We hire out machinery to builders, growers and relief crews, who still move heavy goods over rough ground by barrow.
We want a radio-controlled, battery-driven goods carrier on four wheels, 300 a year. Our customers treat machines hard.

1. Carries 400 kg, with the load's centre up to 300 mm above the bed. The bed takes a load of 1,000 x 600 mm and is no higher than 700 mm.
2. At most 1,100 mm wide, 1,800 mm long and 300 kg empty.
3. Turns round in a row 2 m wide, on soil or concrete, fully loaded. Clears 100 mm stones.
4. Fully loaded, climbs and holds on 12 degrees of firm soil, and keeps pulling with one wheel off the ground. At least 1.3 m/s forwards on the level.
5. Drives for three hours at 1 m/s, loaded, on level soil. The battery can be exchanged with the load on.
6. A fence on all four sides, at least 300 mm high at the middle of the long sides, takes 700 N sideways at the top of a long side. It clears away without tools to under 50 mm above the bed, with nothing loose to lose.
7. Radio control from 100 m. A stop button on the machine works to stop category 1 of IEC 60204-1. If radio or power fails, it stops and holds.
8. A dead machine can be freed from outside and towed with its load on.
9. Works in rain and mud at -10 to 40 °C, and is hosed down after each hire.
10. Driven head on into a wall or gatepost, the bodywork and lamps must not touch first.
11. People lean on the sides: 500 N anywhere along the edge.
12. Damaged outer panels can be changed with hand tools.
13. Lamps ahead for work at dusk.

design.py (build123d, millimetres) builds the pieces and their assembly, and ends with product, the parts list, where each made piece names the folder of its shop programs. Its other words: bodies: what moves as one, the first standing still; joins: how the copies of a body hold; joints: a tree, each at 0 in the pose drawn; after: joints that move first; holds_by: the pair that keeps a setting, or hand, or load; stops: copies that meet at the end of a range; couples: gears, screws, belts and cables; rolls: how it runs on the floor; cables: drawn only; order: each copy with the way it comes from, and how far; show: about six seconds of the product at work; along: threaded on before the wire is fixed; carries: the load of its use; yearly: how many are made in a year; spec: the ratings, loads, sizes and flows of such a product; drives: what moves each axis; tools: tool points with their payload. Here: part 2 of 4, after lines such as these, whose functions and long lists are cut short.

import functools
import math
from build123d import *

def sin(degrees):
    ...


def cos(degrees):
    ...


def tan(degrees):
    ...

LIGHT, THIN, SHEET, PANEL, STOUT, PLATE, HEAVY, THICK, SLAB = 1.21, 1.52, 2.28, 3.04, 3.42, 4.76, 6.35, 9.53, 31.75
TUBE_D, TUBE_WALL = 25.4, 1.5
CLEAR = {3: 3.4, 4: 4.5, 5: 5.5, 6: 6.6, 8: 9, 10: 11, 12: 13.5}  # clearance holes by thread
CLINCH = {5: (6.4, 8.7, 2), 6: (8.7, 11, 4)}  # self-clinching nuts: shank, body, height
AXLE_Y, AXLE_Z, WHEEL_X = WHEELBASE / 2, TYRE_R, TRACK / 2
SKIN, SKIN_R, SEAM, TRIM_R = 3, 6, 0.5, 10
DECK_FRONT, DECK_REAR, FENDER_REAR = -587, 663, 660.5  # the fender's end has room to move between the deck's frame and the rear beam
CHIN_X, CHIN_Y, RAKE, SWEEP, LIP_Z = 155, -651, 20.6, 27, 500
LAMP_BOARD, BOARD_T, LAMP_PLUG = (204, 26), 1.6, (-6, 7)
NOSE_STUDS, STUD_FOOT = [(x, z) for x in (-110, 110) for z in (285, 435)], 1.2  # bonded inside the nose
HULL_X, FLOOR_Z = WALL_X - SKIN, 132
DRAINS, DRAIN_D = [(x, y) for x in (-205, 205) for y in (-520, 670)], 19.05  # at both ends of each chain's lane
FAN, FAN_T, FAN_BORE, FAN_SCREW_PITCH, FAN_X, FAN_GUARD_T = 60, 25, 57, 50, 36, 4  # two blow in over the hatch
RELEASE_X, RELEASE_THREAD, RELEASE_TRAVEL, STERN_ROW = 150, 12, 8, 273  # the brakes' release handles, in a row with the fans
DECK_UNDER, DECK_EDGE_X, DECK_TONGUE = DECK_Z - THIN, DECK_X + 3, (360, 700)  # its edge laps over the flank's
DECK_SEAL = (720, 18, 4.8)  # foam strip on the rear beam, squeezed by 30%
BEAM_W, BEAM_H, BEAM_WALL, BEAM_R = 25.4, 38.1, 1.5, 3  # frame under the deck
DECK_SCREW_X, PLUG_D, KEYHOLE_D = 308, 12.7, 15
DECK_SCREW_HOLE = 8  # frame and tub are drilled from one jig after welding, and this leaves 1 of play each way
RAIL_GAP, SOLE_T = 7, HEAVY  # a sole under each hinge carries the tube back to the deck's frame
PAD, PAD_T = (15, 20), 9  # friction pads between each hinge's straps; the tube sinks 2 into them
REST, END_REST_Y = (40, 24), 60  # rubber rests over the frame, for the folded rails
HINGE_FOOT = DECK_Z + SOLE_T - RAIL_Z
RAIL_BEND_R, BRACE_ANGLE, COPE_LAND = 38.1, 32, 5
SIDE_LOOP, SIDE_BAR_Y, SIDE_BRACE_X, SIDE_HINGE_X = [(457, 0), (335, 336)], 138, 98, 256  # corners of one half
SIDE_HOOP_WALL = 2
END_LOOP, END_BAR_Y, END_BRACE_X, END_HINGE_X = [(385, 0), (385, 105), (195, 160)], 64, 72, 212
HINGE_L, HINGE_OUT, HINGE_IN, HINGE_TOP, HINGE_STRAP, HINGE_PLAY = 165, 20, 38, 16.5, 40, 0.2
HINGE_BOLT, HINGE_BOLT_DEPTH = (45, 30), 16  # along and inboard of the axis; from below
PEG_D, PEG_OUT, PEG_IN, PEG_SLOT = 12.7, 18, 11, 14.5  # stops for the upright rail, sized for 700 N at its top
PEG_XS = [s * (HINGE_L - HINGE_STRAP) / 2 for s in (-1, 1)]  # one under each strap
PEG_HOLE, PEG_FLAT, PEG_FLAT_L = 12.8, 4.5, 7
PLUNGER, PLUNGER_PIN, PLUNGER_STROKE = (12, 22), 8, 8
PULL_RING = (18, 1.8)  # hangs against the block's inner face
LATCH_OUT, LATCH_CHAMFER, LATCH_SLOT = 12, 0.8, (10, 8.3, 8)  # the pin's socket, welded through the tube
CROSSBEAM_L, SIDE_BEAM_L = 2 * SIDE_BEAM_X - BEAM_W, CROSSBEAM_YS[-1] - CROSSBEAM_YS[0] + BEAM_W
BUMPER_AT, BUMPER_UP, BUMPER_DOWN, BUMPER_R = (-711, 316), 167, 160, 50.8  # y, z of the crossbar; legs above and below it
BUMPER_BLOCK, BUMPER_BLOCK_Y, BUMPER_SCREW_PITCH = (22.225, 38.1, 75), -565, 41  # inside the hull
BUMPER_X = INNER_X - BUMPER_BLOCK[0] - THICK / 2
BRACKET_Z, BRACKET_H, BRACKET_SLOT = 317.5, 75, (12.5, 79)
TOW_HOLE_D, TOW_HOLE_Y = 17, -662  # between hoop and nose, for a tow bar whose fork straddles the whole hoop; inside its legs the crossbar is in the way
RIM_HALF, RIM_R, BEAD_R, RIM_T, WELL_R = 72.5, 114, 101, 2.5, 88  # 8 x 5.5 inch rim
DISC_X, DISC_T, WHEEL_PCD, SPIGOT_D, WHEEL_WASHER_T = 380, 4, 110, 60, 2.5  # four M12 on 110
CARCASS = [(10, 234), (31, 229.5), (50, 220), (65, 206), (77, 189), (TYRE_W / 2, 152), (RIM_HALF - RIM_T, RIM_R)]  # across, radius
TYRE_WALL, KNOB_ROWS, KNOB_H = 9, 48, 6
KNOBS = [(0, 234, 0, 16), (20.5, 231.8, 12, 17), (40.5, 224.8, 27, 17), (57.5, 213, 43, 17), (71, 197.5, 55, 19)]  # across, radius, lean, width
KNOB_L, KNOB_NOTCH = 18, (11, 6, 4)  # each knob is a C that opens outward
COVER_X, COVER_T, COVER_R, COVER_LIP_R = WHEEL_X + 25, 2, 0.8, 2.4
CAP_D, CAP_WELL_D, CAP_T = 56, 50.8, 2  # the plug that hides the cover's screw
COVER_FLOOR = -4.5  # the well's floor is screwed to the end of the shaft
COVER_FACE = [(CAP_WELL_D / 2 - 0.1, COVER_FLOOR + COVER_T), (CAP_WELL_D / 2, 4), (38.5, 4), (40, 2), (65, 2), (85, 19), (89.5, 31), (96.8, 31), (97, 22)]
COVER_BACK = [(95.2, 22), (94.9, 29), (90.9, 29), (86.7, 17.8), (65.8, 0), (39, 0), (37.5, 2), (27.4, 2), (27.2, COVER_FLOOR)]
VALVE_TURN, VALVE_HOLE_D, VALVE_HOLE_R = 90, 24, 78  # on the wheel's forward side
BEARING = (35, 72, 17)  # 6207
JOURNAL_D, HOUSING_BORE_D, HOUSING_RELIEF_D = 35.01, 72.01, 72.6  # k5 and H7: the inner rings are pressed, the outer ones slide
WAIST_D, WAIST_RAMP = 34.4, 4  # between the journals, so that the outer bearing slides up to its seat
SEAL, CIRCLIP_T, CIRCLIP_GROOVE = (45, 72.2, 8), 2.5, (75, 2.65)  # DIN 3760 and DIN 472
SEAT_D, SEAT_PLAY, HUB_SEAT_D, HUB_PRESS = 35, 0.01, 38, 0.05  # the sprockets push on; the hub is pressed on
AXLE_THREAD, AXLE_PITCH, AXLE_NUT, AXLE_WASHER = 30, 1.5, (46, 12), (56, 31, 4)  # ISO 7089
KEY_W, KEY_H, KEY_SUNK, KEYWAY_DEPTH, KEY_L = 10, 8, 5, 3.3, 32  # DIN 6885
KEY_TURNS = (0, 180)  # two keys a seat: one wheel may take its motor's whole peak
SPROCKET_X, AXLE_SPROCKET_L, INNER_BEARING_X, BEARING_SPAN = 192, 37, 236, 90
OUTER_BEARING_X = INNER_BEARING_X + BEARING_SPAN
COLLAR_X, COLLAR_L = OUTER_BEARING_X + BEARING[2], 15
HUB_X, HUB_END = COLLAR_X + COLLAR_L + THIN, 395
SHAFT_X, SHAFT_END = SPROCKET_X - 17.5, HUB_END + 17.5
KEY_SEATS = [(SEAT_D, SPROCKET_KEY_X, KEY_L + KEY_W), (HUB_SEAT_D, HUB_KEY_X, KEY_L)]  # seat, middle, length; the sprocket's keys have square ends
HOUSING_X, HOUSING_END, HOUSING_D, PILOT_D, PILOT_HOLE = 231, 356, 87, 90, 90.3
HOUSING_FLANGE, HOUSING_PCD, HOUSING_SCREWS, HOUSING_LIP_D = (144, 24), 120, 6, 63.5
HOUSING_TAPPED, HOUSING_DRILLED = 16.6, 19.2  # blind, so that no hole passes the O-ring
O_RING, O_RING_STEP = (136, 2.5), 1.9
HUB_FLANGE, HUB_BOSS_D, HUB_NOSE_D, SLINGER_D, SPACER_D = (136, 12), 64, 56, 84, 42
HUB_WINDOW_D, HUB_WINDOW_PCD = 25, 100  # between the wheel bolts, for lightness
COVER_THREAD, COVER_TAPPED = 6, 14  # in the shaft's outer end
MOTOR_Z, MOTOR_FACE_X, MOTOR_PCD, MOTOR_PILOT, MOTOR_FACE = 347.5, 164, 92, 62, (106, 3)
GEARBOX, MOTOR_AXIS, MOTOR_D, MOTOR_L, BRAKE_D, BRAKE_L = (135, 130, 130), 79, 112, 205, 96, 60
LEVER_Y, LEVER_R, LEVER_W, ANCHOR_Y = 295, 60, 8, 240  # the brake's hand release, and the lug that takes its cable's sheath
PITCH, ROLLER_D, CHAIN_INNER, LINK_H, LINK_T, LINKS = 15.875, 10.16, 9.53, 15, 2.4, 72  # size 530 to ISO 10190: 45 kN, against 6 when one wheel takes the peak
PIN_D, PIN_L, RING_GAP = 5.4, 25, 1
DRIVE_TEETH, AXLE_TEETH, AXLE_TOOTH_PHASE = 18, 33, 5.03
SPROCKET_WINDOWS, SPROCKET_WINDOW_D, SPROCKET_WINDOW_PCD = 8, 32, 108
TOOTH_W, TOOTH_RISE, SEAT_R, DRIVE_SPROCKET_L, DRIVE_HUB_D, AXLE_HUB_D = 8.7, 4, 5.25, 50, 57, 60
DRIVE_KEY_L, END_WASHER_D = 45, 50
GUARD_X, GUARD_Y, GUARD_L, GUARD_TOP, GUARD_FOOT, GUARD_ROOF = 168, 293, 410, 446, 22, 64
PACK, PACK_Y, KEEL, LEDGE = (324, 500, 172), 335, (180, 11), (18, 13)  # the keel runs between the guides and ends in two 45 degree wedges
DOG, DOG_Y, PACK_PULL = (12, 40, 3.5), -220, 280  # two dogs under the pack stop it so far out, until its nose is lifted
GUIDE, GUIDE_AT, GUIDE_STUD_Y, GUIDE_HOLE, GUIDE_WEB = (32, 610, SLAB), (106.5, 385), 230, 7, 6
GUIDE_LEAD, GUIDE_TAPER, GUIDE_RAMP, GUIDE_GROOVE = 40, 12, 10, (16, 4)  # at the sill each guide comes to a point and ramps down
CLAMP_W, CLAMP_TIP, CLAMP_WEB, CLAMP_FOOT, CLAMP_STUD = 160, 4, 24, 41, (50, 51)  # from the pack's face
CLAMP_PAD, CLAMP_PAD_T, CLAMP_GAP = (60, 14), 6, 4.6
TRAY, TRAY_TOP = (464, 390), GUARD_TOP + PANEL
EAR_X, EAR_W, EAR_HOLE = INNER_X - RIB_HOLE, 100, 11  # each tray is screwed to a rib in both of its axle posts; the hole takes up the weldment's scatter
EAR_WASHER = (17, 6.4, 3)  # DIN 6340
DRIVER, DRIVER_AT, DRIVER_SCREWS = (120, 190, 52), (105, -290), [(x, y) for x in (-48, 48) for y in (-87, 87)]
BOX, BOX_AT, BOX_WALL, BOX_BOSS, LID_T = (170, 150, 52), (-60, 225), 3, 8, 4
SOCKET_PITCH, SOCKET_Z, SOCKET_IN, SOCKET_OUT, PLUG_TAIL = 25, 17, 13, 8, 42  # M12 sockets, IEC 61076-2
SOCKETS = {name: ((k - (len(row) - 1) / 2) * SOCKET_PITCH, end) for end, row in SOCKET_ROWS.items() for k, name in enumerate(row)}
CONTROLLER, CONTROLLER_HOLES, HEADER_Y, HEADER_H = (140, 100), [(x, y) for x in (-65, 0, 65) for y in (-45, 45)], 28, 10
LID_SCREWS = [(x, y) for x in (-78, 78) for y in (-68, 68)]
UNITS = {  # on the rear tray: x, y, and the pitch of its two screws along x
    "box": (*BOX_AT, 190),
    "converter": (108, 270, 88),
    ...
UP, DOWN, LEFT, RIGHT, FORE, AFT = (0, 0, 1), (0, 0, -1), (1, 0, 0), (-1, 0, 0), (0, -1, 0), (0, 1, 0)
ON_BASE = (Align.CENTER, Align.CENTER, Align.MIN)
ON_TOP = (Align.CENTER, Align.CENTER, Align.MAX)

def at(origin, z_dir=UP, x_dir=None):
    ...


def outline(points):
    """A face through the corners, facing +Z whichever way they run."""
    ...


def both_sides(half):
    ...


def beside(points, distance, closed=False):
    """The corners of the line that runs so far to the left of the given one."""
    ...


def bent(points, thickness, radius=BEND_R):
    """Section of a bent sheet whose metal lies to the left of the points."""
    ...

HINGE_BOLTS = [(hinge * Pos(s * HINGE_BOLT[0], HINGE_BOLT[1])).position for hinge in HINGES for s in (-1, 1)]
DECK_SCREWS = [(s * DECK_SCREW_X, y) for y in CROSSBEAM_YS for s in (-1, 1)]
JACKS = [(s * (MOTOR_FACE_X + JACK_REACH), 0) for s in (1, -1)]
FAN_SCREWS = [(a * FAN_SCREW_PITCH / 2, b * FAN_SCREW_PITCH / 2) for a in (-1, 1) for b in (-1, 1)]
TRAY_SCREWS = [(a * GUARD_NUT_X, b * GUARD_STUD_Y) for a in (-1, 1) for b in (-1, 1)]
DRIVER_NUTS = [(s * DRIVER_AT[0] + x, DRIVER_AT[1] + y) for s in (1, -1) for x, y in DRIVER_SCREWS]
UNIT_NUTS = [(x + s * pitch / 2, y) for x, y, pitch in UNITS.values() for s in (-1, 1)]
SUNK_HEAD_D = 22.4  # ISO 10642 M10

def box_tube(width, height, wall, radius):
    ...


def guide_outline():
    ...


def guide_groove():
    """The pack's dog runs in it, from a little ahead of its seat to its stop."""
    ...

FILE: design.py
def make_battery_guide():
    width, length, height = GUIDE
    with BuildPart() as guide:
        extrude(guide_outline(), height)
        extrude(Plane.XY.offset(height) * guide_groove(), -GUIDE_GROOVE[1], mode=Mode.SUBTRACT)
        ramp = [(length / 2 - GUIDE_LEAD, height), (length / 2, height), (length / 2, height - GUIDE_RAMP)]
        extrude(Plane.YZ * outline(ramp), width, both=True, mode=Mode.SUBTRACT)
        with Locations(*((0, s * GUIDE_STUD_Y, height) for s in (-1, 1))):
            CounterBoreHole(GUIDE_HOLE / 2, 10, height - GUIDE_WEB)
    return guide.part


def make_battery_clamp():
    """The pack's face is y = 0. The sloping lip wedges the pack down and toward the other clamp."""
    lip = GUIDE[2] + LEDGE[1] + CLAMP_GAP / cos(45)
    with BuildPart() as clamp:
        section = [(CLAMP_TIP, lip - CLAMP_TIP), (CLAMP_WEB, lip - CLAMP_WEB), (CLAMP_WEB, 0), (CLAMP_WEB + CLAMP_FOOT, 0)]
        extrude(Plane.YZ * bent(section, PANEL), CLAMP_W / 2, both=True)
        with Locations(*((s * CLAMP_STUD[0], CLAMP_STUD[1]) for s in (-1, 1))):
            Cylinder(CLEAR[6] / 2 + 0.2, PANEL, align=ON_BASE, mode=Mode.SUBTRACT)
    return clamp.part


def soft_pad(size, thickness):
    with BuildPart() as pad:
        with BuildSketch():
            RectangleRounded(*size, 2)
        extrude(amount=thickness)
    return pad.part


def make_clamp_pad():
    return soft_pad(CLAMP_PAD, CLAMP_PAD_T)


def tray(nuts, thread, centre_y):
    ear_y = math.copysign(AXLE_Y, centre_y) - centre_y
    with BuildPart() as plate:
        with BuildSketch() as blank:
            Rectangle(*TRAY)
            with Locations((0, ear_y)):
                Rectangle(2 * EAR_X + EAR_WASHER[0] + 7, EAR_W)
            fillet(blank.vertices(), 8)
            with Locations((-EAR_X, ear_y), (EAR_X, ear_y)):
                Circle(EAR_HOLE / 2, mode=Mode.SUBTRACT)
            with Locations(*TRAY_SCREWS):
                Circle(CLEAR[5] / 2 + 0.25, mode=Mode.SUBTRACT)
            with Locations(*((x, y - centre_y) for x, y in nuts)):
                Circle(CLINCH[thread][0] / 2, mode=Mode.SUBTRACT)
        extrude(amount=PANEL)
    return plate.part


def make_driver_tray():
    """Spreads the motor drivers' heat."""
    return tray(DRIVER_NUTS, 5, -GUARD_Y)


def make_electrics_tray():
    return tray(UNIT_NUTS, 5, GUARD_Y)


def make_controller_board():
    with BuildPart() as board:
        with BuildSketch():
            Rectangle(*CONTROLLER)
            with Locations(*CONTROLLER_HOLES):
                Circle(1.6, mode=Mode.SUBTRACT)
        extrude(amount=BOARD_T)
    return board.part


# Deck, rails and bumper
def make_deck():
    tongue_x, tongue_y = DECK_TONGUE
    with BuildPart() as deck:
        with BuildSketch() as blank:
            add(outline(both_sides([(DECK_EDGE_X, DECK_FRONT + 2 * SEAM), (DECK_EDGE_X, DECK_REAR), (tongue_x, DECK_REAR), (tongue_x, tongue_y)])))
            fillet(blank.vertices(), 3)
            with Locations(*((p.X, p.Y) for p in HINGE_BOLTS)):
                Circle(CLEAR[8] / 2, mode=Mode.SUBTRACT)
            with Locations(*DECK_SCREWS, *JACKS):
                Circle(PLUG_D / 2, mode=Mode.SUBTRACT)
        extrude(amount=THIN)
    return deck.part


def make_deck_seal():
    return soft_pad(DECK_SEAL[:2], DECK_SEAL[2])


def make_foam_tape(size):
    with BuildPart() as tape:
        Box(*size, align=ON_TOP)
    return tape.part


def frame_beam(length, hinge_x, deck_screws=()):
    """Screw heads sit inside the tube, against the wall that they clamp."""
    bolts = [(a * hinge_x + b * HINGE_BOLT[0], 0) for a in (-1, 1) for b in (-1, 1)]
    with BuildPart() as beam:
        extrude(Plane.YZ * box_tube(BEAM_W, BEAM_H, BEAM_WALL, BEAM_R), length / 2, both=True)
        for places, top, bottom in ((bolts, CLEAR[8], KEYHOLE_D), (deck_screws, KEYHOLE_D, DECK_SCREW_HOLE)):
            for place in places:
                with Locations(place):
                    Cylinder(top / 2, BEAM_H, align=ON_BASE, mode=Mode.SUBTRACT)
                    Cylinder(bottom / 2, BEAM_H, align=ON_TOP, mode=Mode.SUBTRACT)
    return beam.part


def make_crossbeam():
    return frame_beam(CROSSBEAM_L, END_HINGE_X, [(s * DECK_SCREW_X, 0) for s in (-1, 1)])


def make_side_beam():
    return frame_beam(SIDE_BEAM_L, SIDE_HINGE_X)


def tube_section(wall=TUBE_WALL):
    with BuildSketch() as section:
        Circle(TUBE_D / 2)
        Circle(TUBE_D / 2 - wall, mode=Mode.SUBTRACT)
    return section.sketch


def hoop_path(corners):
    """Half of a rail's loop; two are butt welded at the middle of the base and of the top."""
    return [(0, 0), *corners, (0, corners[-1][1])]


def bent_tube(points, radius, wall=TUBE_WALL):
    with BuildPart() as tube:
        with BuildLine() as path:
            FilletPolyline(*points, radius=radius)
        start = Vector(*points[0])
        sweep(Plane(start, x_dir=UP, z_dir=Vector(*points[1]) - start) * tube_section(wall), path.wire())
    return tube.part


def hoop_holes(hinge_x):
    """Where the latch socket and the two pegs pass through the tube."""
    return [hinge_x + x for x in (0, *PEG_XS)]


def rail_hoop(corners, hinge_x, wall):
    with BuildPart() as hoop:
        add(bent_tube(hoop_path(corners), RAIL_BEND_R, wall))
        with Locations(*((x, 0) for x in hoop_holes(hinge_x))):
            Cylinder(PEG_HOLE / 2, 2 * TUBE_D, mode=Mode.SUBTRACT)
    return hoop.part


def make_side_rail_hoop():
    return rail_hoop(SIDE_LOOP, SIDE_HINGE_X, SIDE_HOOP_WALL)


def make_end_rail_hoop():
    return rail_hoop(END_LOOP, END_HINGE_X, TUBE_WALL)


SIDE_LEAN = math.degrees(math.atan2(SIDE_LOOP[0][0] - SIDE_LOOP[1][0], SIDE_LOOP[1][1]))
COPED = {  # between the axes of the two tubes that it joins: length, and how each of them leans from +Y toward -X
    "side bar": (2 * (SIDE_LOOP[0][0] - SIDE_BAR_Y * tan(SIDE_LEAN)), -SIDE_LEAN, SIDE_LEAN),
    "side brace": ((SIDE_LOOP[-1][1] - SIDE_BAR_Y) / cos(BRACE_ANGLE), BRACE_ANGLE, BRACE_ANGLE),
    "end bar": (2 * END_LOOP[0][0], 0, 0),
    "end brace": ((END_LOOP[-1][1] - END_BAR_Y) / cos(BRACE_ANGLE), BRACE_ANGLE, BRACE_ANGLE),
    "bumper bar": (2 * BUMPER_X, 0, 0),
}
COPE_R = TUBE_D / 2 + 0.05


def coped_tube(length, *leans):
    with BuildPart() as tube:
        extrude(Plane.YZ * tube_section(), length / 2 + TUBE_D, both=True)
        for end, lean in zip((-1, 1), leans):
            mouth = Plane((end * length / 2, 0, 0), z_dir=(end * cos(lean), end * sin(lean), 0))
            split(bisect_by=mouth.offset(-COPE_LAND), keep=Keep.BOTTOM)
            with Locations(at(mouth.origin, (-sin(lean), cos(lean), 0), UP)):
                Cylinder(COPE_R, 3 * TUBE_D, mode=Mode.SUBTRACT)
    return tube.part


def make_side_rail_bar():
    return coped_tube(*COPED["side bar"])


def make_side_rail_brace():
    return coped_tube(*COPED["side brace"])


def make_end_rail_bar():
    return coped_tube(*COPED["end bar"])


def make_end_rail_brace():
    return coped_tube(*COPED["end brace"])


def make_bumper_bar():
    return coped_tube(*COPED["bumper bar"])


BUMPER_PATH = both_sides([(BUMPER_X, -BUMPER_DOWN), (BUMPER_X, BUMPER_UP)])


def make_bumper_hoop():
    return bent_tube(BUMPER_PATH, BUMPER_R)


def make_bumper_bracket():
    """Drawn in y, z. It passes through nose and bow plate."""
    low, high, tail = BRACKET_Z - BRACKET_H / 2, BRACKET_Z + BRACKET_H / 2, BUMPER_BLOCK_Y + BUMPER_BLOCK[1] / 2
    leg = [(BUMPER_AT[0] + TUBE_D / 2 / cos(RAKE) - (z - BUMPER_AT[1]) * tan(RAKE), z) for z in (high, low)]
    with BuildPart() as bracket:
        with BuildSketch() as blank:
            add(outline([*leg, (tail, low), (tail, high)]))
            fillet(blank.vertices().group_by(Axis.X)[-1], 8)
            with Locations(*((BUMPER_BLOCK_Y, BRACKET_Z + s * BUMPER_SCREW_PITCH / 2) for s in (-1, 1))):
                Circle(CLEAR[10] / 2 + 0.25, mode=Mode.SUBTRACT)
            with Locations((TOW_HOLE_Y, BRACKET_Z)):
                Circle(TOW_HOLE_D / 2, mode=Mode.SUBTRACT)
        extrude(amount=THICK)
    return bracket.part


def make_stop_peg():
    with BuildPart() as peg:
        with Locations((0, 0, PEG_IN)):
            Cylinder(PEG_D / 2, PEG_IN + PEG_OUT, align=ON_TOP)
        with Locations((0, PEG_FLAT, -PEG_OUT)):
            Box(PEG_D, PEG_D, PEG_FLAT_L, align=(Align.CENTER, Align.MIN, Align.MIN), mode=Mode.SUBTRACT)
    return peg.part


def latch_slot():
    """Close across the rail's swing, and long enough for its end play."""
    with BuildSketch() as slot:
        SlotOverall(*LATCH_SLOT[:2])
    return slot.sketch


def make_latch_socket():
    """Its mouth faces the plunger when the rail stands upright."""
    with BuildPart() as socket:
        with Locations((0, 0, PEG_IN)):
            Cylinder(PEG_D / 2, PEG_IN + LATCH_OUT, align=ON_TOP)
        chamfer(socket.edges().sort_by(Axis.Z)[0], LATCH_CHAMFER)
        extrude(Plane.XY.offset(-LATCH_OUT) * latch_slot(), LATCH_SLOT[2], mode=Mode.SUBTRACT)
    return socket.part


def hinge_section():
    """The extruded saddle in y, z round the rail's axis. The pads hold the tube up against its crown."""
    foot, half = HINGE_FOOT, TUBE_D / 2 + HINGE_PLAY
    with BuildSketch() as section:
        add(outline([(-HINGE_OUT, foot), (HINGE_IN, foot), (HINGE_IN, HINGE_TOP), (-HINGE_OUT, HINGE_TOP)]))
        fillet(section.vertices().group_by(Axis.Y)[-1], 1.5)
        with Locations((0, foot - HINGE_PLAY + 0.05)):
            SlotCenterToCenter(-2 * foot, 2 * half, rotation=90, mode=Mode.SUBTRACT)
    return section.sketch


HINGE_WINDOW, HINGE_WINDOW_R, HINGE_WALL_Y = HINGE_L - 2 * HINGE_STRAP, 5, TUBE_D / 2 + 1


def peg_pockets():
    with BuildSketch() as pockets:
        with Locations(*((x, (PEG_OUT + 7) / 2) for x in PEG_XS)):
            SlotOverall(PEG_OUT + 7, PEG_SLOT, rotation=90)
    return pockets.sketch


def hinge_window():
    """Between the straps, through block and sole."""
    with BuildSketch() as window:
        with Locations((0, HINGE_WALL_Y)):
            RectangleRounded(HINGE_WINDOW, HINGE_WALL_Y + HINGE_OUT + 7, HINGE_WINDOW_R, align=(Align.CENTER, Align.MAX))
    return window.sketch


def make_hinge_block():
    with BuildPart() as block:
        extrude(Plane.YZ * hinge_section(), HINGE_L / 2, both=True)
        extrude(hinge_window(), TUBE_D, both=True, mode=Mode.SUBTRACT)
        extrude(Plane.XY.offset(PEG_FLAT) * peg_pockets(), -TUBE_D, mode=Mode.SUBTRACT)  # the pegs' flats meet their roofs when the rail stands upright
        with Locations(at((0, HINGE_WALL_Y, 0), AFT)):
            Cylinder(PLUNGER[0] / 2, HINGE_IN, align=ON_BASE, mode=Mode.SUBTRACT)  # M12
        with Locations(*((s * HINGE_BOLT[0], HINGE_BOLT[1], HINGE_FOOT) for s in (-1, 1))):
            Cylinder(4, HINGE_BOLT_DEPTH + 2, align=ON_BASE, mode=Mode.SUBTRACT)  # M8
            Cylinder(3.4, HINGE_BOLT_DEPTH + 6, align=ON_BASE, mode=Mode.SUBTRACT)
    return block.part


def make_hinge_sole():
    with BuildPart() as sole:
        with BuildSketch():
            with Locations((0, (HINGE_IN - HINGE_OUT) / 2)):
                RectangleRounded(HINGE_L, HINGE_IN + HINGE_OUT, 1.5)
            with Locations(*((x, 3) for x in PEG_XS)):  # the pegs swing through here
                RectangleRounded(PEG_SLOT, 22, 2, mode=Mode.SUBTRACT)
            add(hinge_window(), mode=Mode.SUBTRACT)
            with Locations(*((s * HINGE_BOLT[0], HINGE_BOLT[1]) for s in (-1, 1))):
                Circle(CLEAR[8] / 2, mode=Mode.SUBTRACT)
        extrude(amount=SOLE_T)
    return sole.part


def make_rail_pad():
    return soft_pad(PAD, PAD_T)


def make_rail_rest():
    return soft_pad(REST, RAIL_GAP)


# Axles and chain drive. Turned outlines are (radius, z), with z running outward from the piece's inner end.
def turned(points):
    with BuildPart() as piece:
        revolve(Plane.XZ * outline(points), Axis.Z)
    return piece.part


def stations(origin, *points):
    """(diameter, x) along the axle as (radius, z) from the origin."""
    return [(d / 2, x - origin) for d, x in points]


def bore(diameter, length, lead=0.8):
    """A plain bore with a lead-in at each end, from its far end back."""
    return [(diameter / 2 + lead, length), (diameter / 2, length - lead), (diameter / 2, lead), (diameter / 2 + lead, 0)]


def keyways(diameter, length):
    with BuildPart() as ways:
        Box(diameter + 2 * KEYWAY_DEPTH, KEY_W, length, align=ON_BASE)
    return ways.part


THREAD_RELIEF = (AXLE_THREAD - 2.4, 3.15)
SHAFT_SEAT_D, SHAFT_HUB_D = SEAT_D - SEAT_PLAY, HUB_SEAT_D + HUB_PRESS
SHAFT_INNER = stations(
    SHAFT_X,
    (AXLE_THREAD - 2.4, SHAFT_X), (AXLE_THREAD, SHAFT_X + 1.2), (AXLE_THREAD, SPROCKET_X + 1),
    (SHAFT_SEAT_D - 1.6, SPROCKET_X + 1), (SHAFT_SEAT_D, SPROCKET_X + 1.8), (SHAFT_SEAT_D, INNER_BEARING_X - 1),
    (JOURNAL_D, INNER_BEARING_X + 1), (JOURNAL_D, COLLAR_X),
    (SEAL[0] - 2, COLLAR_X), (SEAL[0], COLLAR_X + 2),
)
SHAFT_OUTER = stations(
    SHAFT_X,
    (SEAL[0], COLLAR_X + COLLAR_L - 0.5), (SEAL[0] - 1, COLLAR_X + COLLAR_L), (SHAFT_HUB_D, COLLAR_X + COLLAR_L),
    (SHAFT_HUB_D, HUB_END - 1.8), (SHAFT_HUB_D - 1.6, HUB_END - 1), (AXLE_THREAD, HUB_END - 1),
    (AXLE_THREAD, SHAFT_END - 1.2), (AXLE_THREAD - 2.4, SHAFT_END),
)
WAIST = stations(
    SHAFT_X,
    (JOURNAL_D, INNER_BEARING_X + BEARING[2] + WAIST_RAMP), (WAIST_D, INNER_BEARING_X + BEARING[2] + 2 * WAIST_RAMP),
    (WAIST_D, OUTER_BEARING_X - 2 * WAIST_RAMP), (JOURNAL_D, OUTER_BEARING_X - WAIST_RAMP),
)
SHAFT_RELIEFS = (SPROCKET_X + 1 - THREAD_RELIEF[1] - SHAFT_X, HUB_END - 1 - SHAFT_X)


def key_seats(diameter, z, length):
    """The two slots for a seat's keys, about their middle at z."""
    with BuildPart() as slots:
        for turn in KEY_TURNS:
            with BuildSketch(Plane.YZ.rotated((0, 0, turn)).offset(diameter / 2 - KEY_SUNK)):
                with Locations((0, z)):
                    SlotOverall(length, KEY_W, rotation=90)
            extrude(amount=KEY_H)
    return slots.part


def make_axle_shaft():
    with BuildPart() as shaft:
        add(turned([(0, 0), *SHAFT_INNER[:-3], *WAIST, *SHAFT_INNER[-3:], *SHAFT_OUTER, (0, SHAFT_END - SHAFT_X)]))
        for z in SHAFT_RELIEFS:
            with BuildSketch(Plane.XY.offset(z)):
                Circle(AXLE_THREAD / 2)
                Circle(THREAD_RELIEF[0] / 2, mode=Mode.SUBTRACT)
            extrude(amount=THREAD_RELIEF[1], mode=Mode.SUBTRACT)
        for diameter, x, length in KEY_SEATS:
            add(key_seats(diameter, x - SHAFT_X, length), mode=Mode.SUBTRACT)
        with Locations((0, 0, SHAFT_END - SHAFT_X)):
            Hole(COVER_THREAD / 2, COVER_TAPPED)
            Hole(COVER_THREAD / 2 - 0.5, COVER_TAPPED + 2)
    return shaft.part


FLANGE_FACE_X, CIRCLIP_X = HULL_X + HOUSING_FLANGE[1], COLLAR_X + 0.1

HOUSING_INNER = stations(
    HOUSING_X,
    (HOUSING_D - 2, HOUSING_X), (HOUSING_D, HOUSING_X + 1), (HOUSING_D, HULL_X - 10), (PILOT_D, HULL_X - 7), (PILOT_D, HULL_X),
    (O_RING[0], HULL_X), (O_RING[0], HULL_X + O_RING_STEP), (HOUSING_FLANGE[0] - 1, HULL_X + O_RING_STEP), (HOUSING_FLANGE[0], HULL_X + O_RING_STEP + 0.5),
)
HOUSING_OUTER = stations(
    HOUSING_X,
    (HOUSING_FLANGE[0], FLANGE_FACE_X - 1), (HOUSING_FLANGE[0] - 2, FLANGE_FACE_X), (HOUSING_D + 8, FLANGE_FACE_X),
    (HOUSING_D, FLANGE_FACE_X + 4), (HOUSING_D, HOUSING_END - 1), (HOUSING_D - 2, HOUSING_END),
)
HOUSING_BORE = stations(
    HOUSING_X,
    (BEARING[1] + 2, HOUSING_END), (HOUSING_BORE_D, HOUSING_END - 1.5), (HOUSING_BORE_D, INNER_BEARING_X), (HOUSING_LIP_D, INNER_BEARING_X), (HOUSING_LIP_D, HOUSING_X),
)
HOUSING_RELIEF = stations(
    HOUSING_X,
    (HOUSING_BORE_D, OUTER_BEARING_X - WAIST_RAMP), (HOUSING_RELIEF_D, OUTER_BEARING_X - 2 * WAIST_RAMP),
    (HOUSING_RELIEF_D, INNER_BEARING_X + BEARING[2] + 2 * WAIST_RAMP), (HOUSING_BORE_D, INNER_BEARING_X + BEARING[2] + WAIST_RAMP),
)


def make_bearing_housing():
    """Both bearings and the seal lie in one bore, relieved between the seats. The O-ring sits on the flange's step, outside the screws."""
    with BuildPart() as housing:
        add(turned([*HOUSING_INNER, *HOUSING_OUTER, *HOUSING_BORE[:2], *HOUSING_RELIEF, *HOUSING_BORE[2:]]))
        with Locations((0, 0, CIRCLIP_X - HOUSING_X)):
            Cylinder(CIRCLIP_GROOVE[0] / 2, CIRCLIP_GROOVE[1], align=ON_BASE, mode=Mode.SUBTRACT)
        with Locations((0, 0, HULL_X - HOUSING_X)), PolarLocations(HOUSING_PCD / 2, HOUSING_SCREWS):
            Cylinder(5, HOUSING_TAPPED, align=ON_BASE, mode=Mode.SUBTRACT)  # M10
            Cylinder(4.25, HOUSING_DRILLED, align=ON_BASE, mode=Mode.SUBTRACT)
    return housing.part


SPACERS = {"bearing": (BEARING[0] + 0.2, BEARING_SPAN - BEARING[2]), "sprocket": (SEAT_D + 0.2, INNER_BEARING_X - SPROCKET_X - AXLE_SPROCKET_L)}  # bore, length


def spacer_outside(length):
    return [(SPACER_D / 2 - 0.5, 0), (SPACER_D / 2, 0.5), (SPACER_D / 2, length - 0.5), (SPACER_D / 2 - 0.5, length)]


def spacer(diameter, length):
    return turned(spacer_outside(length) + bore(diameter, length, 0.5))


def make_bearing_spacer():
    return spacer(*SPACERS["bearing"])


def make_sprocket_spacer():
    return spacer(*SPACERS["sprocket"])


def washer(outside, inside, thickness):
    with BuildPart() as disc:
        with BuildSketch():
            Circle(outside / 2)
            Circle(inside / 2, mode=Mode.SUBTRACT)
        extrude(amount=thickness)
    return disc.part


def make_mud_slinger():
    return washer(SLINGER_D, HUB_SEAT_D + 0.4, THIN)


def make_end_washer():
    return washer(END_WASHER_D, CLEAR[10], PLATE)


HUB_BACK_X = DISC_X - HUB_FLANGE[1]
HUB_INNER = stations(HUB_X, (HUB_BOSS_D - 1, HUB_X), (HUB_BOSS_D, HUB_X + 0.5), (HUB_BOSS_D, HUB_BACK_X - 3), (HUB_BOSS_D + 6, HUB_BACK_X), (HUB_FLANGE[0] - 2, HUB_BACK_X), (HUB_FLANGE[0], HUB_BACK_X + 1))
HUB_OUTER = stations(HUB_X, (HUB_FLANGE[0], DISC_X - 1), (HUB_FLANGE[0] - 2, DISC_X), (SPIGOT_D, DISC_X), (SPIGOT_D, DISC_X + 6), (HUB_NOSE_D, HUB_END))


def make_hub():
    with BuildPart() as hub:
        add(turned(HUB_INNER + HUB_OUTER + bore(HUB_SEAT_D, HUB_END - HUB_X)))
        add(keyways(HUB_SEAT_D, HUB_END - HUB_X), mode=Mode.SUBTRACT)
        with Locations((0, 0, HUB_BACK_X - HUB_X)), PolarLocations(WHEEL_PCD / 2, 4, 45):
            Cylinder(6, HUB_FLANGE[1], align=ON_BASE, mode=Mode.SUBTRACT)  # M12
        with Locations((0, 0, HUB_BACK_X - HUB_X)), PolarLocations(HUB_WINDOW_PCD / 2, 4):
            Cylinder(HUB_WINDOW_D / 2, HUB_FLANGE[1], align=ON_BASE, mode=Mode.SUBTRACT)
    return hub.part


def dished(points):
    """Turned, with the corners that belong to the wheel cover's dish rounded."""
    with BuildPart() as dish:
        with BuildSketch(Plane.XZ) as section:
            add(outline(points))
            for corners, radius in ((COVER_FACE[:-3] + COVER_BACK[1:-1], COVER_R), (COVER_FACE[-3:-1], COVER_LIP_R)):
                fillet([section.vertices().sort_by_distance((*p, 0))[0] for p in points if p in corners], radius)
        revolve(axis=Axis.Z)
    return dish.part


def cover_dish():
    return dished([(0, COVER_FACE[0][1]), *COVER_FACE, *COVER_BACK, (0, COVER_FLOOR)])


def cover_holes():
    """The pins of the mould's core: for the screw and for the valve."""
    with BuildPart() as pins:
        with BuildSketch(Plane.XY.offset(COVER_FLOOR)):
            Circle(CLEAR[COVER_THREAD] / 2)
            with PolarLocations(VALVE_HOLE_R, 1, VALVE_TURN):
                Circle(VALVE_HOLE_D / 2)
        extrude(amount=COVER_FACE[-2][1] - COVER_FLOOR, taper=1)
    return pins.part


def make_wheel_cover():
    """One screw holds it to the shaft. Its skirt stays 1.5 clear of the rim, hot or cold."""
    with BuildPart() as cover:
        add(cover_dish())
        add(cover_holes(), mode=Mode.SUBTRACT)
    return cover.part


def tread_knob(width):
    with BuildPart(mode=Mode.PRIVATE) as knob:
        Box(width, KNOB_L, 2 * KNOB_H - 0.4)
        with Locations((width / 2, 0, KNOB_H)):
            Box(*KNOB_NOTCH, align=(Align.MAX, Align.CENTER, Align.MAX), mode=Mode.SUBTRACT)
    return knob.part


def make_tyre():
    tread, sidewall = CARCASS[:5], CARCASS[4:]
    lining = beside(CARCASS, -TYRE_WALL)[1:-1]
    bead = [CARCASS[-1], (RIM_HALF - RIM_T, BEAD_R), (RIM_HALF - RIM_T - 12, BEAD_R)]
    with BuildPart() as tyre:
        with BuildSketch(Plane.XZ):
            with BuildLine():
                Polyline(*((r, x) for x, r in both_sides(tread[::-1])))
                Polyline(*((r, x) for x, r in both_sides([*bead, *lining[::-1]])))
                for s in (-1, 1):
                    ThreePointArc(*((r, s * x) for x, r in sidewall))
            make_face()
        revolve(axis=Axis.Z)
        knobs = []
        for k, (x, r, lean, width) in enumerate(KNOBS):
            for s in (-1, 1)[not k :]:
                knob = Pos(r, 0, s * x) * Rot(0, 90 - s * lean, 0) * Rot(0, 0, 90 + s * 90) * tread_knob(width)
                knobs += [Rot(0, 0, 360 * (row + k % 2 / 2) / KNOB_ROWS) * knob for row in range(KNOB_ROWS)]
        add(knobs, clean=False)
    return tyre.part


def make_rim():
    face, inside = RIM_HALF - RIM_T, BEAD_R - RIM_T
    tyre_side = [(WELL_R, 33), (BEAD_R, 42), (BEAD_R, face), (RIM_R, face)]
    rolled = [(RIM_R, RIM_HALF + 1.5), (RIM_R - 1, RIM_HALF + 2.5), (RIM_R - RIM_T, RIM_HALF + 2.5), (RIM_R - RIM_T - 1, RIM_HALF)]
    lip = [*rolled, (BEAD_R + 2, RIM_HALF), (inside + 1.2, RIM_HALF - 2), (inside, RIM_HALF - 6)]
    open_side = [(inside, 43.5), (WELL_R - RIM_T, 34.5)]
    half, disc = tyre_side + lip + open_side, DISC_X - WHEEL_X
    hole = SPIGOT_D / 2 + 0.15
    with BuildPart() as rim:
        add(turned([*half, (WELL_R - RIM_T, disc + DISC_T), (hole, disc + DISC_T), (hole, disc), (WELL_R - RIM_T, disc), *((r, -z) for r, z in half[::-1])]))
        with PolarLocations(WHEEL_PCD / 2, 4, 45):
            Cylinder(CLEAR[12] / 2, 30, mode=Mode.SUBTRACT)
        with PolarLocations(0, 1, VALVE_TURN), Locations(at((90.5, 0, 36.9), (-9, 0, 13))):
            Cylinder(4, 21, align=ON_BASE)  # snap-in valve TR412
    return rim.part


def pitch_radius(teeth):
    return PITCH / 2 / sin(180 / teeth)


def tooth_gap(teeth):
    """One gap on +X, after ISO 606: flank, roller seat, flank, anticlockwise and past the tips."""
    centre, half = Vector(pitch_radius(teeth), 0), (130 - 90 / teeth) / 2
    low, high = (centre + Vector(-cos(half), s * sin(half)) * SEAT_R for s in (-1, 1))
    flank_r = 0.12 * ROLLER_D * (teeth + 2)
    with BuildLine() as gap:
        ThreePointArc(low, centre - Vector(SEAT_R, 0), high)
        flank = JernArc(high, (sin(half), cos(half)), flank_r, math.degrees(9.5 / flank_r))
        mirror(flank, Plane.XZ)
    return gap.wire()


def sprocket(teeth, length, hub_d, rows, phase=0):
    """Each row of teeth starts so far along the hub, and is bevelled to enter the chain."""
    gap, hub, tip = tooth_gap(teeth), hub_d / 2, pitch_radius(teeth) + TOOTH_RISE
    with BuildPart() as wheel:
        add(turned([(hub, 0), (hub, length), *bore(SEAT_D, length)]))
        for z in rows:
            add(turned([(hub, z), (tip - 5, z), (tip, z + 1.3), (tip, z + TOOTH_W - 1.3), (tip - 5, z + TOOTH_W), (hub, z + TOOTH_W)]))
        with BuildSketch():
            with PolarLocations(0, teeth, phase):
                add(Face(Wire([*gap.edges(), Edge.make_line(gap @ 1, gap @ 0)])))
        extrude(amount=length, dir=UP, mode=Mode.SUBTRACT)
        add(keyways(SEAT_D, length), mode=Mode.SUBTRACT)
    return wheel.part


def make_drive_sprocket():
    return sprocket(DRIVE_TEETH, DRIVE_SPROCKET_L, DRIVE_HUB_D, (DRIVE_SPROCKET_L - AXLE_SPROCKET_L, DRIVE_SPROCKET_L - TOOTH_W))


def make_axle_sprocket():
    with BuildPart() as wheel:
        add(sprocket(AXLE_TEETH, AXLE_SPROCKET_L, AXLE_HUB_D, (0,), AXLE_TOOTH_PHASE))
        with PolarLocations(SPROCKET_WINDOW_PCD / 2, SPROCKET_WINDOWS):
            Cylinder(SPROCKET_WINDOW_D / 2, TOOTH_W, align=ON_BASE, mode=Mode.SUBTRACT)
    return wheel.part


def chain_pins():
    """Where the pins lie, in (along, up) from the gearmotor's shaft. They run clockwise from a gap low on the drive sprocket."""
    wheels = [(Vector(0, 0), pitch_radius(DRIVE_TEETH)), (Vector(AXLE_Y, AXLE_Z - MOTOR_Z), pitch_radius(AXLE_TEETH))]
    first = 90 + 7 * 360 / DRIVE_TEETH
    angle, path = first, []
    for (a, ra), (b, rb) in [wheels, wheels[::-1], (wheels[0], (None, None))]:
        leaves = first if b is None else math.degrees(math.atan2((b - a).Y, (b - a).X) + math.acos((ra - rb) / (b - a).length))
        turn = -((angle - leaves) % 360)
        path += [a + Vector(cos(angle + turn * k / 200), sin(angle + turn * k / 200)) * ra for k in range(201)]
        angle = leaves
    pins = [path[0]]
    for a, b in zip(path, path[1:]):
        while (b - pins[-1]).length >= PITCH and len(pins) < LINKS:
            way, back = (b - a).normalized(), a - pins[-1]
            pins.append(a + way * (math.sqrt(way.dot(back) ** 2 - back.length**2 + PITCH**2) - way.dot(back)))
    return pins


def make_chain():
    pins = chain_pins()
    links = [Location((a + b) / 2, math.degrees(math.atan2((b - a).Y, (b - a).X))) for a, b in zip(pins, pins[1:] + pins[:1])]
    with BuildPart() as chain:
        for layer in (0, 1):
            with BuildSketch(*(Plane.XY.offset(s * (CHAIN_INNER / 2 + LINK_T / 2 + layer * (LINK_T + RING_GAP))) for s in (-1, 1))):
                with Locations(*links[layer::2]):
                    SlotCenterToCenter(PITCH, LINK_H - layer)
            extrude(amount=LINK_T / 2, both=True)
        with Locations(*pins):
            Cylinder(ROLLER_D / 2, CHAIN_INNER)
            Cylinder(PIN_D / 2, PIN_L)
    return chain.part


MOTOR_TAIL_Y, MOTOR_PLUG = GEARBOX[1] / 2 + MOTOR_L + BRAKE_L, 14
MOTOR_LEADS = {"phases": (30, 10), "sensors": (-8, 5), "brake": (-32, 5)}  # plugs on the tail: offset toward the wall, radius
OUTPUT_D, LEVER_PIN_D, RELEASE_CABLE_D = 45, 6, 5
LEVER = Pos(0, LEVER_Y, -MOTOR_AXIS)


def make_gearmotor():
    """The output is along Z from the mounting face, and the motor lies along +Y."""
    axis = at((0, GEARBOX[1] / 2, -MOTOR_AXIS), AFT, UP)
    with BuildPart() as case:
        with Locations((0, 0, -MOTOR_FACE[1])):
            Box(GEARBOX[2], GEARBOX[1], GEARBOX[0] - MOTOR_FACE[1], align=ON_TOP)
        fillet(case.edges().filter_by(Axis.Z), 18)
        Cylinder(MOTOR_FACE[0] / 2, MOTOR_FACE[1], align=ON_TOP)
        Cylinder(MOTOR_PILOT / 2, 4, align=ON_BASE)
        with Locations(axis):
            with Locations((0, 0, -10)):
                Box(MOTOR_D, MOTOR_D, 22, align=ON_BASE)
            Cylinder(MOTOR_D / 2 - 5, MOTOR_L, align=ON_BASE)
            with PolarLocations(MOTOR_D / 2 - 4, 16):
                Box(8, 3, MOTOR_L - 15, align=ON_BASE)
            with Locations((0, 0, MOTOR_L)):
                Cylinder(BRAKE_D / 2, BRAKE_L, align=ON_BASE)
            for x, radius in MOTOR_LEADS.values():
                with Locations((x, 0, MOTOR_L + BRAKE_L)):
                    Cylinder(radius, MOTOR_PLUG, align=ON_BASE)
        with Locations(at((0, ANCHOR_Y, -MOTOR_AXIS - LEVER_R), AFT, UP)):
            with Locations((4, 0)):
                Box(18, 12, 6)
            Cylinder(RELEASE_CABLE_D / 2 + 0.1, 6, mode=Mode.SUBTRACT)
        with Locations(*(LEVER * at((s * BRAKE_D / 2, 0, 0), LEFT) for s in (-1, 1))):
            Cylinder(LEVER_PIN_D / 2 + 0.05, 16, mode=Mode.SUBTRACT)
        Cylinder(OUTPUT_D / 2 + 0.05, 80, mode=Mode.SUBTRACT)
        with PolarLocations(MOTOR_PCD / 2, 4):
            Cylinder(5, 20, align=ON_TOP, mode=Mode.SUBTRACT)
    return case.part


def make_brake_lever():
    """A yoke round the brake that turns about X and lifts its armature."""
    inside = BRAKE_D / 2 + 2
    with BuildPart() as lever:
        with BuildSketch(Plane.XZ):
            Circle(inside + 4)
            with Locations((0, -LEVER_R + 1)):
                Rectangle(10, 12)
            Circle(inside, mode=Mode.SUBTRACT)
            split(bisect_by=Plane.XZ.offset(-LEVER_PIN_D))
        extrude(amount=LEVER_W / 2, both=True)
        with Locations(*(at((s * inside, 0, 0), (-s, 0, 0)) for s in (-1, 1))):
            with Locations((0, 0, -2)):
                Cylinder(LEVER_PIN_D / 2, 11.9, align=ON_BASE)
    return lever.part


RELEASE_BORE, RELEASE_COLLAR, RELEASE_DEPTH = 6.1, (9, 4, -30), 50  # the collar's diameter, length and seat; it stops the handle both ways


def make_release_sleeve():
    r, (collar, length, seat) = RELEASE_THREAD / 2, RELEASE_COLLAR
    room = [(RELEASE_BORE / 2, seat + length + RELEASE_TRAVEL), (collar / 2 + 0.05, seat + length + RELEASE_TRAVEL), (collar / 2 + 0.05, seat), (RELEASE_BORE / 2, seat)]
    return turned([(RELEASE_BORE / 2, -RELEASE_DEPTH), (r - 0.6, -RELEASE_DEPTH), (r - 0.6, -12), (r, -12), (r, 0), (10, 0), (10, 3), (8, 5), (RELEASE_BORE / 2, 5), *room])


def make_release_handle():
    """Pulled, it frees the brake; a quarter turn locks it there. The turn is left out"""
    collar, length, seat = RELEASE_COLLAR
    with BuildPart() as handle:
        with Locations((0, 0, 30)):
            Cylinder(RELEASE_BORE / 2 - 0.05, 30 + RELEASE_DEPTH + RELEASE_TRAVEL, align=ON_TOP)
            Cylinder(6, 56, rotation=(0, 90, 0))
        with Locations((0, 0, seat)):
            Cylinder(collar / 2, length, align=ON_BASE)
    return handle.part


MOTOR_SHOULDER = SPROCKET_X + AXLE_SPROCKET_L - DRIVE_SPROCKET_L - MOTOR_FACE_X
MOTOR_SHAFT_END = MOTOR_SHOULDER + DRIVE_SPROCKET_L - 1
DRIVE_KEY_Z = (MOTOR_SHOULDER + MOTOR_SHAFT_END) / 2


def make_gearmotor_shaft():
    seat, end, r = SHAFT_SEAT_D / 2, MOTOR_SHAFT_END, OUTPUT_D / 2
    with BuildPart() as shaft:
        add(turned([(0, -39.95), (r, -39.95), (r, MOTOR_SHOULDER), (seat, MOTOR_SHOULDER), (seat, end - 0.8), (seat - 0.8, end), (5, end), (5, end - 24), (0, end - 24)]))
        add(key_seats(SEAT_D, DRIVE_KEY_Z, DRIVE_KEY_L), mode=Mode.SUBTRACT)
    return shaft.part


def make_key(diameter, length, round_ends=True):
    """Lies in its seat on a shaft along Z."""
    with BuildPart() as key:
        with BuildSketch(Plane.YZ.offset(diameter / 2 - KEY_SUNK)):
            SlotOverall(length, KEY_W, rotation=90) if round_ends else Rectangle(KEY_W, length)
        extrude(amount=KEY_H)
    return key.part


RACE_D, BALL_D = 53.5, 11.1


def race(play):
    """Where the rings part, from z = 0 on; the balls are one ridge on the inner ring."""
    r, w = RACE_D / 2 + play, BEARING[2]
    half = [(r, 0.6), (r, (w - BALL_D) / 2 - play), (r + BALL_D / 2 - 1.5, w / 2 - 3 - play)]
    return half + [(radius, w - z) for radius, z in half[::-1]]


def make_bearing_inner():
    r, w = BEARING[0] / 2, BEARING[2]
    return turned([(23.5, 0), (23.5, 0.6), *race(0), (23.5, w - 0.6), (23.5, w), *bore(2 * r, w, 1)])


def make_bearing_outer():
    r, w = BEARING[1] / 2, BEARING[2]
    return turned([(r - 1, 0), (r, 1), (r, w - 1), (r - 1, w), (30.5, w), (30.5, w - 0.6), *race(0.03)[::-1], (30.5, 0.6), (30.5, 0)])


def make_axle_seal():
    shaft, seat, width = SEAL[0] / 2, SEAL[1] / 2, SEAL[2]
    return turned([(seat, 0), (seat, width), (shaft, width), (shaft, width - 1), (shaft + 1.5, width - 2.5), (shaft, 2), (shaft + 3, 1), (shaft + 3.5, width - 2), (seat - 2, width - 2), (seat - 2, 0)])


def make_circlip():
    with BuildPart() as clip:
        with BuildSketch():
            Circle(CIRCLIP_GROOVE[0] / 2)
            with Locations((1, 0)):
                Circle(CIRCLIP_GROOVE[0] / 2 - 5.4, mode=Mode.SUBTRACT)
            Rectangle(CIRCLIP_GROOVE[0], 18, align=(Align.MIN, Align.CENTER), mode=Mode.SUBTRACT)
        extrude(amount=CIRCLIP_T)
    return clip.part


def make_o_ring():
    with BuildPart() as ring:
        Torus((O_RING[0] + O_RING[1]) / 2, O_RING[1] / 2)
    return ring.part


def socket_screw(d, length, head):
    """ISO 4762 or ISO 7380, by the head's outline."""
    with BuildPart() as screw:
        add(turned([(0, -length), (d / 2 - 0.6, -length), (d / 2, 0.6 - length), (d / 2, 0), *head, (0, head[-1][1])]))
        with BuildSketch(Plane.XY.offset(head[-1][1])):
            RegularPolygon(head[-1][0] * 0.55, 6, major_radius=False)
        extrude(amount=-0.55 * head[-1][1], mode=Mode.SUBTRACT)
    return screw.part


def make_cap_screw(d, length):
    r = {3: 5.5, 4: 7, 5: 8.5, 6: 10, 8: 13, 10: 16}[d] / 2
    return socket_screw(d, length, [(r, 0), (r, 0.9 * d), (r - 0.09 * d, d)])


def make_button_screw(d, length):
    r, h = {4: 7.6, 5: 9.5, 6: 10.5}[d] / 2, 0.55 * d
    return socket_screw(d, length, [(r, 0), (r, 0.15 * h), (0.9 * r, 0.4 * h), (0.7 * r, 0.75 * h), (0.44 * r, h)])


def make_sunk_screw(d, length):
    cone = (SUNK_HEAD_D - d) / 2
    with BuildPart() as screw:
        add(turned([(0, -length), (d / 2 - 1, -length), (d / 2, 1 - length), (d / 2, -cone), (SUNK_HEAD_D / 2, 0), (0, 0)]))
        with BuildSketch():
            RegularPolygon(0.3 * d, 6, major_radius=False)
        extrude(amount=-0.44 * d, mode=Mode.SUBTRACT)
    return screw.part


def make_tapping_screw():
    return turned([(0, -9.5), (0.3, -9.5), (1.45, -7.2), (1.45, 0), (2.75, 0), (2.75, 1.4), (1.8, 2.4), (0, 2.4)])


def make_nut(d, flats, height, collar=0.0):
    bevel = min(0.07 * flats, 0.2 * height)
    with BuildPart() as nut:
        with BuildSketch():
            RegularPolygon(flats / 2, 6, major_radius=False)
        extrude(amount=height)
        add(turned([(d / 2, 0), (0.49 * flats, 0), (0.6 * flats, bevel), (0.6 * flats, height - bevel), (0.49 * flats, height), (d / 2, height)]), mode=Mode.INTERSECT)
        if collar:
            add(turned([(d / 2, height), (0.47 * flats, height), (0.4 * flats, height + collar), (d / 2, height + collar)]))
    return nut.part


def make_wheel_bolt():
    with BuildPart() as bolt:
        add(make_nut(12, 18, 7.5))
        add(turned([(0, -20), (5.4, -20), (6, -19.4), (6, 7.5), (0, 7.5)]))
    return bolt.part


def make_clinch_nut(d):
    shank, body, height = CLINCH[d]
    return turned([(d / 2, -0.9), (shank / 2, -0.9), (shank / 2, 0), (body / 2, 0), (body / 2, height), (d / 2, height)])


def make_floor_stud():
    return turned([(0, 0), (3, 0), (3, 15.4), (2.4, 16), (0, 16)])


def make_bonding_stud():
    return turned([(0, 0), (16, 0), (16, STUD_FOOT), (3, STUD_FOOT), (3, 13.4), (2.4, 14), (0, 14)])


def make_hole_plug():
    r = PLUG_D / 2
    return turned([(0, 0.8), (6.5, 0.8), (8, 0), (r, 0), (r, -THIN - 0.1), (r + 0.35, -THIN - 0.3), (r - 0.5, -6), (r - 1.2, -6), (r - 1.2, -0.5), (0, -0.5)])


def make_drain_valve():
    """Pushed into the floor from below; its slit skin opens downward only."""
    r = DRAIN_D / 2
    return turned([(0, -1.5), (r + 2, -1.5), (r + 3, 0), (r, 0), (r, SHEET), (r + 0.7, SHEET + 0.1), (r - 0.5, SHEET + 1.5), (r - 2, SHEET + 1.5), (r - 2, -1), (0, -1)])


def make_cover_cap():
    r = CAP_WELL_D / 2
    ribs = [corner for z in (-1.5, -3.5) for corner in ((r - 1.2, z), (r + 0.02, z), (r + 0.02, z - 0.6), (r - 1.2, z - 1.6))]
    return turned([(0, CAP_T), (CAP_D / 2 - 1, CAP_T), (CAP_D / 2, CAP_T / 2), (CAP_D / 2, 0), (r - 1.2, 0), *ribs, (r - 2.6, -5.1), (r - 2.6, 0), (0, 0)])


def fan_face(size):
    with BuildSketch() as face:
        RectangleRounded(size, size, 4)
        with Locations(*FAN_SCREWS):
            Circle(CLEAR[4] / 2, mode=Mode.SUBTRACT)
    return face.sketch


def make_fan():
    """Blows toward +Z."""
    with BuildPart() as fan:
        extrude(fan_face(FAN), FAN_T)
        Cylinder(FAN_BORE / 2, FAN_T, align=ON_BASE, mode=Mode.SUBTRACT)
        with Locations((0, 0, FAN_T)):
            Cylinder(14, FAN_T - 2, align=ON_TOP)
            with PolarLocations(0, 2):
                Box(FAN_BORE + 1, 3, 3, align=ON_TOP)
        with Locations((0, 0, 11)), PolarLocations(20, 7):
            Box(14, 16, 1, rotation=(50, 0, 0))
    return fan.part


def make_fan_guard():
    with BuildPart() as guard:
        extrude(fan_face(FAN + 4), FAN_GUARD_T)
        with BuildSketch():
            with GridLocations(0, 7, 1, 8):
                Rectangle(FAN, 5)
            Circle(FAN_BORE / 2, mode=Mode.INTERSECT)
        extrude(amount=FAN_GUARD_T, mode=Mode.SUBTRACT)
    return guard.part


PLUNGER_STEM, PLUNGER_GUIDE, PLUNGER_HEAD = 5, 19, (8, 6)


def make_plunger():
    """Its nose is z = 0. The spring and the cross slot that keeps the pin withdrawn are inside"""
    (d, length), pin, stem = PLUNGER, PLUNGER_PIN / 2 + 0.03, PLUNGER_STEM / 2 + 0.05
    return turned([(pin, 0), (d / 2 - 1, 0), (d / 2, 1), (d / 2, length), (stem, length), (stem, PLUNGER_GUIDE), (pin, PLUNGER_GUIDE)])


def make_plunger_pin():
    r, stem, (head_d, head_l), (ring_d, wire_d) = PLUNGER_PIN / 2, PLUNGER_STEM / 2, PLUNGER_HEAD, PULL_RING
    neck = PLUNGER[1] + PLUNGER_STROKE
    with BuildPart() as pin:
        add(turned([(0, 0), (r - 0.6, 0), (r, 0.6), (r, PLUNGER_GUIDE), (stem, PLUNGER_GUIDE), (stem, neck), (head_d / 2, neck), (head_d / 2, neck + head_l), (0, neck + head_l)]))
        with Locations((-ring_d / 2, 0, neck + head_l - wire_d - 0.6)):
            Torus(ring_d / 2, wire_d / 2)
    return pin.part


def make_saddle(height, d):
    """Holds a cable along Y, so high over its base."""
    with BuildPart() as saddle:
        Box(16, 16, 2, align=ON_BASE)
        Box(4, 6, height, align=ON_BASE)
        with Locations(at((0, 0, height), AFT)):
            Cylinder(d / 2 + 1.5, 6)
            Cylinder(d / 2 + 0.05, 6, mode=Mode.SUBTRACT)
    return saddle.part


def make_tube_plug():
    r = TUBE_D / 2 - TUBE_WALL
    ribs = [corner for z in (-3, -7, -11) for corner in ((r - 1.5, z), (r + 0.04, z), (r + 0.04, z - 0.8), (r - 1.5, z - 2.5))]
    return turned([(0, 4), (r - 2, 3.5), (TUBE_D / 2, 1.5), (TUBE_D / 2, 0), (r - 1.5, 0), *ribs, (r - 3, -13.5), (r - 3, 0), (0, 0)])


PACK_PLUG = 40
PACK_GRIP, PACK_GRIP_AT = (4, 130, 30), (0, -110, 100)  # webbing that lies flat on each side, clear of the chain guards
PACK_PORTS = {"power": (95, 130), "data": (-75, 135), "charge": (-125, 135)}  # x, z on the pack's rear face


def make_battery_pack():
    with BuildPart() as pack:
        Box(*PACK, align=ON_BASE)
        fillet(pack.edges().filter_by(Axis.Y), 8)
        with Locations(PACK_GRIP_AT):
            Box(PACK[0] + 2 * PACK_GRIP[0], *PACK_GRIP[1:])
        keel = both_sides([(PACK[1] / 2 + LEDGE[0], -KEEL[1]), (PACK[1] / 2 + LEDGE[0], LEDGE[1] - LEDGE[0]), (PACK[1] / 2, LEDGE[1])])
        extrude(Plane.YZ * outline(keel), KEEL[0] / 2, both=True)
        with BuildSketch():
            with Locations((-GUIDE_AT[0], DOG_Y), (GUIDE_AT[0], DOG_Y)):
                SlotOverall(DOG[1], DOG[0], rotation=90)
        extrude(amount=-DOG[2])
        with BuildSketch(Plane.XY.offset(85)):  # handle
            with Locations((0, PACK[1] / 2)):
                RectangleRounded(130, 80, 14)
                RectangleRounded(106, 56, 5, mode=Mode.SUBTRACT)
        extrude(amount=14)
        for name, (x, z) in PACK_PORTS.items():
            with Locations(at((x, PACK[1] / 2, z), AFT, LEFT)):
                Box(55, 26, PACK_PLUG, align=ON_BASE) if name == "power" else Cylinder(9, PACK_PLUG, align=ON_BASE)
    return pack.part


FOOT_T, UNIT_DEPTH = 4, {"converter": 110, "contactor": 54, "receiver": 60}


def feet(pitch, width=16):
    """The strip with two screw holes that an electric unit stands on."""
    with BuildPart() as strip:
        with BuildSketch():
            SlotCenterToCenter(pitch, width)
            with Locations((-pitch / 2, 0), (pitch / 2, 0)):
                Circle(CLEAR[5] / 2, mode=Mode.SUBTRACT)
        extrude(amount=FOOT_T)
    return strip.part


DRIVER_PORTS = {"plus": (30, 1), "minus": (-30, 1), "can in": (10, 1), "can out": (-10, 1), "phases": (0, -1), "sensors": (-30, -1)}  # x, and which end
DRIVER_PORT_Z, DRIVER_BODY, DRIVER_PLUG = 30, 156, 16


def make_motor_driver():
    with BuildPart() as driver:
        with BuildSketch():
            RectangleRounded(*DRIVER[:2], 6)
            with Locations(*DRIVER_SCREWS):
                Circle(CLEAR[5] / 2, mode=Mode.SUBTRACT)
        extrude(amount=FOOT_T)
        Box(DRIVER[0], DRIVER_BODY, DRIVER[2] - 8, align=ON_BASE)
        with GridLocations(12, 0, 10, 1):
            Box(3, DRIVER_BODY, DRIVER[2], align=ON_BASE)
        for name, (x, end) in DRIVER_PORTS.items():
            with Locations(at((x, end * DRIVER_BODY / 2, DRIVER_PORT_Z), (0, end, 0))):
                Cylinder(10 if name == "phases" else 7, DRIVER_PLUG, align=ON_BASE)
    return driver.part


def make_control_box():
    length, width, height = BOX
    with BuildPart() as box:
        add(feet(UNITS["box"][2], 30))
        with BuildSketch():
            RectangleRounded(length, width, 6)
        extrude(amount=height)
        with BuildSketch(Plane.XY.offset(BOX_WALL)):
            RectangleRounded(length - 2 * BOX_WALL, width - 2 * BOX_WALL, 3)
        extrude(amount=height, mode=Mode.SUBTRACT)
        for places, top, thread in ((LID_SCREWS, height, 4), (CONTROLLER_HOLES, BOX_WALL + BOX_BOSS, 3)):
            with Locations(*((x, y, top) for x, y in places)):
                Cylinder(1.5 * thread - 1, top - 1, align=ON_TOP)
                Cylinder(thread / 2, 2.5 * thread, align=ON_TOP, mode=Mode.SUBTRACT)
        with Locations(*(at((x, end * width / 2, SOCKET_Z), AFT) for x, end in SOCKETS.values())):
            Cylinder(8.15, 2 * BOX_WALL, mode=Mode.SUBTRACT)
    return box.part


def make_control_box_lid():
    with BuildPart() as lid:
        with BuildSketch():
            RectangleRounded(*BOX[:2], 6)
            with Locations(*LID_SCREWS):
                Circle(CLEAR[4] / 2, mode=Mode.SUBTRACT)
        extrude(amount=LID_T)
    return lid.part


def make_panel_socket():
    """Goes through the wall from inside, with its pigtail on; the wall's outer face is z = 0."""
    with BuildPart() as socket:
        add(turned([(0, -SOCKET_IN), (6, -SOCKET_IN), (6, -BOX_WALL - 4), (8, -BOX_WALL - 4), (8, SOCKET_OUT), (6, SOCKET_OUT), (6, -1), (0, -1)]))
        with BuildSketch(Plane.XY.offset(-BOX_WALL)):
            RegularPolygon(9.5, 6, major_radius=False)
        extrude(amount=-4)
    return socket.part


def make_lead_plug():
    return turned([(0, 1), (6, 1), (6, SOCKET_OUT), (7.5, SOCKET_OUT), (7.5, 20), (6.5, 21), (6.5, 32), (4, PLUG_TAIL), (0, PLUG_TAIL)])


def make_converter():
    with BuildPart() as converter:
        add(feet(UNITS["converter"][2], 30))
        Box(74, UNIT_DEPTH["converter"], 28, align=ON_BASE)
        with GridLocations(10, 0, 8, 1):
            Box(2.5, UNIT_DEPTH["converter"], 36, align=ON_BASE)
    return converter.part


STUD_PITCH = {"contactor": 28, "fuse": 62, "busbar": 40}
STUD_TOP = {"contactor": 74, "fuse": 34, "busbar": 34}


def switchgear(name, body):
    """A unit on feet with two M8 terminal studs on top."""
    with BuildPart() as unit:
        add(feet(UNITS[name][2], 22))
        extrude(body, STUD_TOP[name] - 14)
        with GridLocations(STUD_PITCH[name], 0, 2, 1):
            Cylinder(4, STUD_TOP[name], align=ON_BASE)
            Cylinder(7, STUD_TOP[name] - 6, align=ON_BASE)
    return unit.part


def make_contactor():
    return switchgear("contactor", Face(Wire.make_circle(UNIT_DEPTH["contactor"] / 2)))


def make_fuse_holder():
    return switchgear("fuse", Face.make_rect(90, 36))


def make_busbar():
    return switchgear("busbar", Face.make_rect(60, 26))


def make_receiver():
    with BuildPart() as receiver:
        add(feet(UNITS["receiver"][2]))
        Box(46, UNIT_DEPTH["receiver"], 22, align=ON_BASE)
    return receiver.part
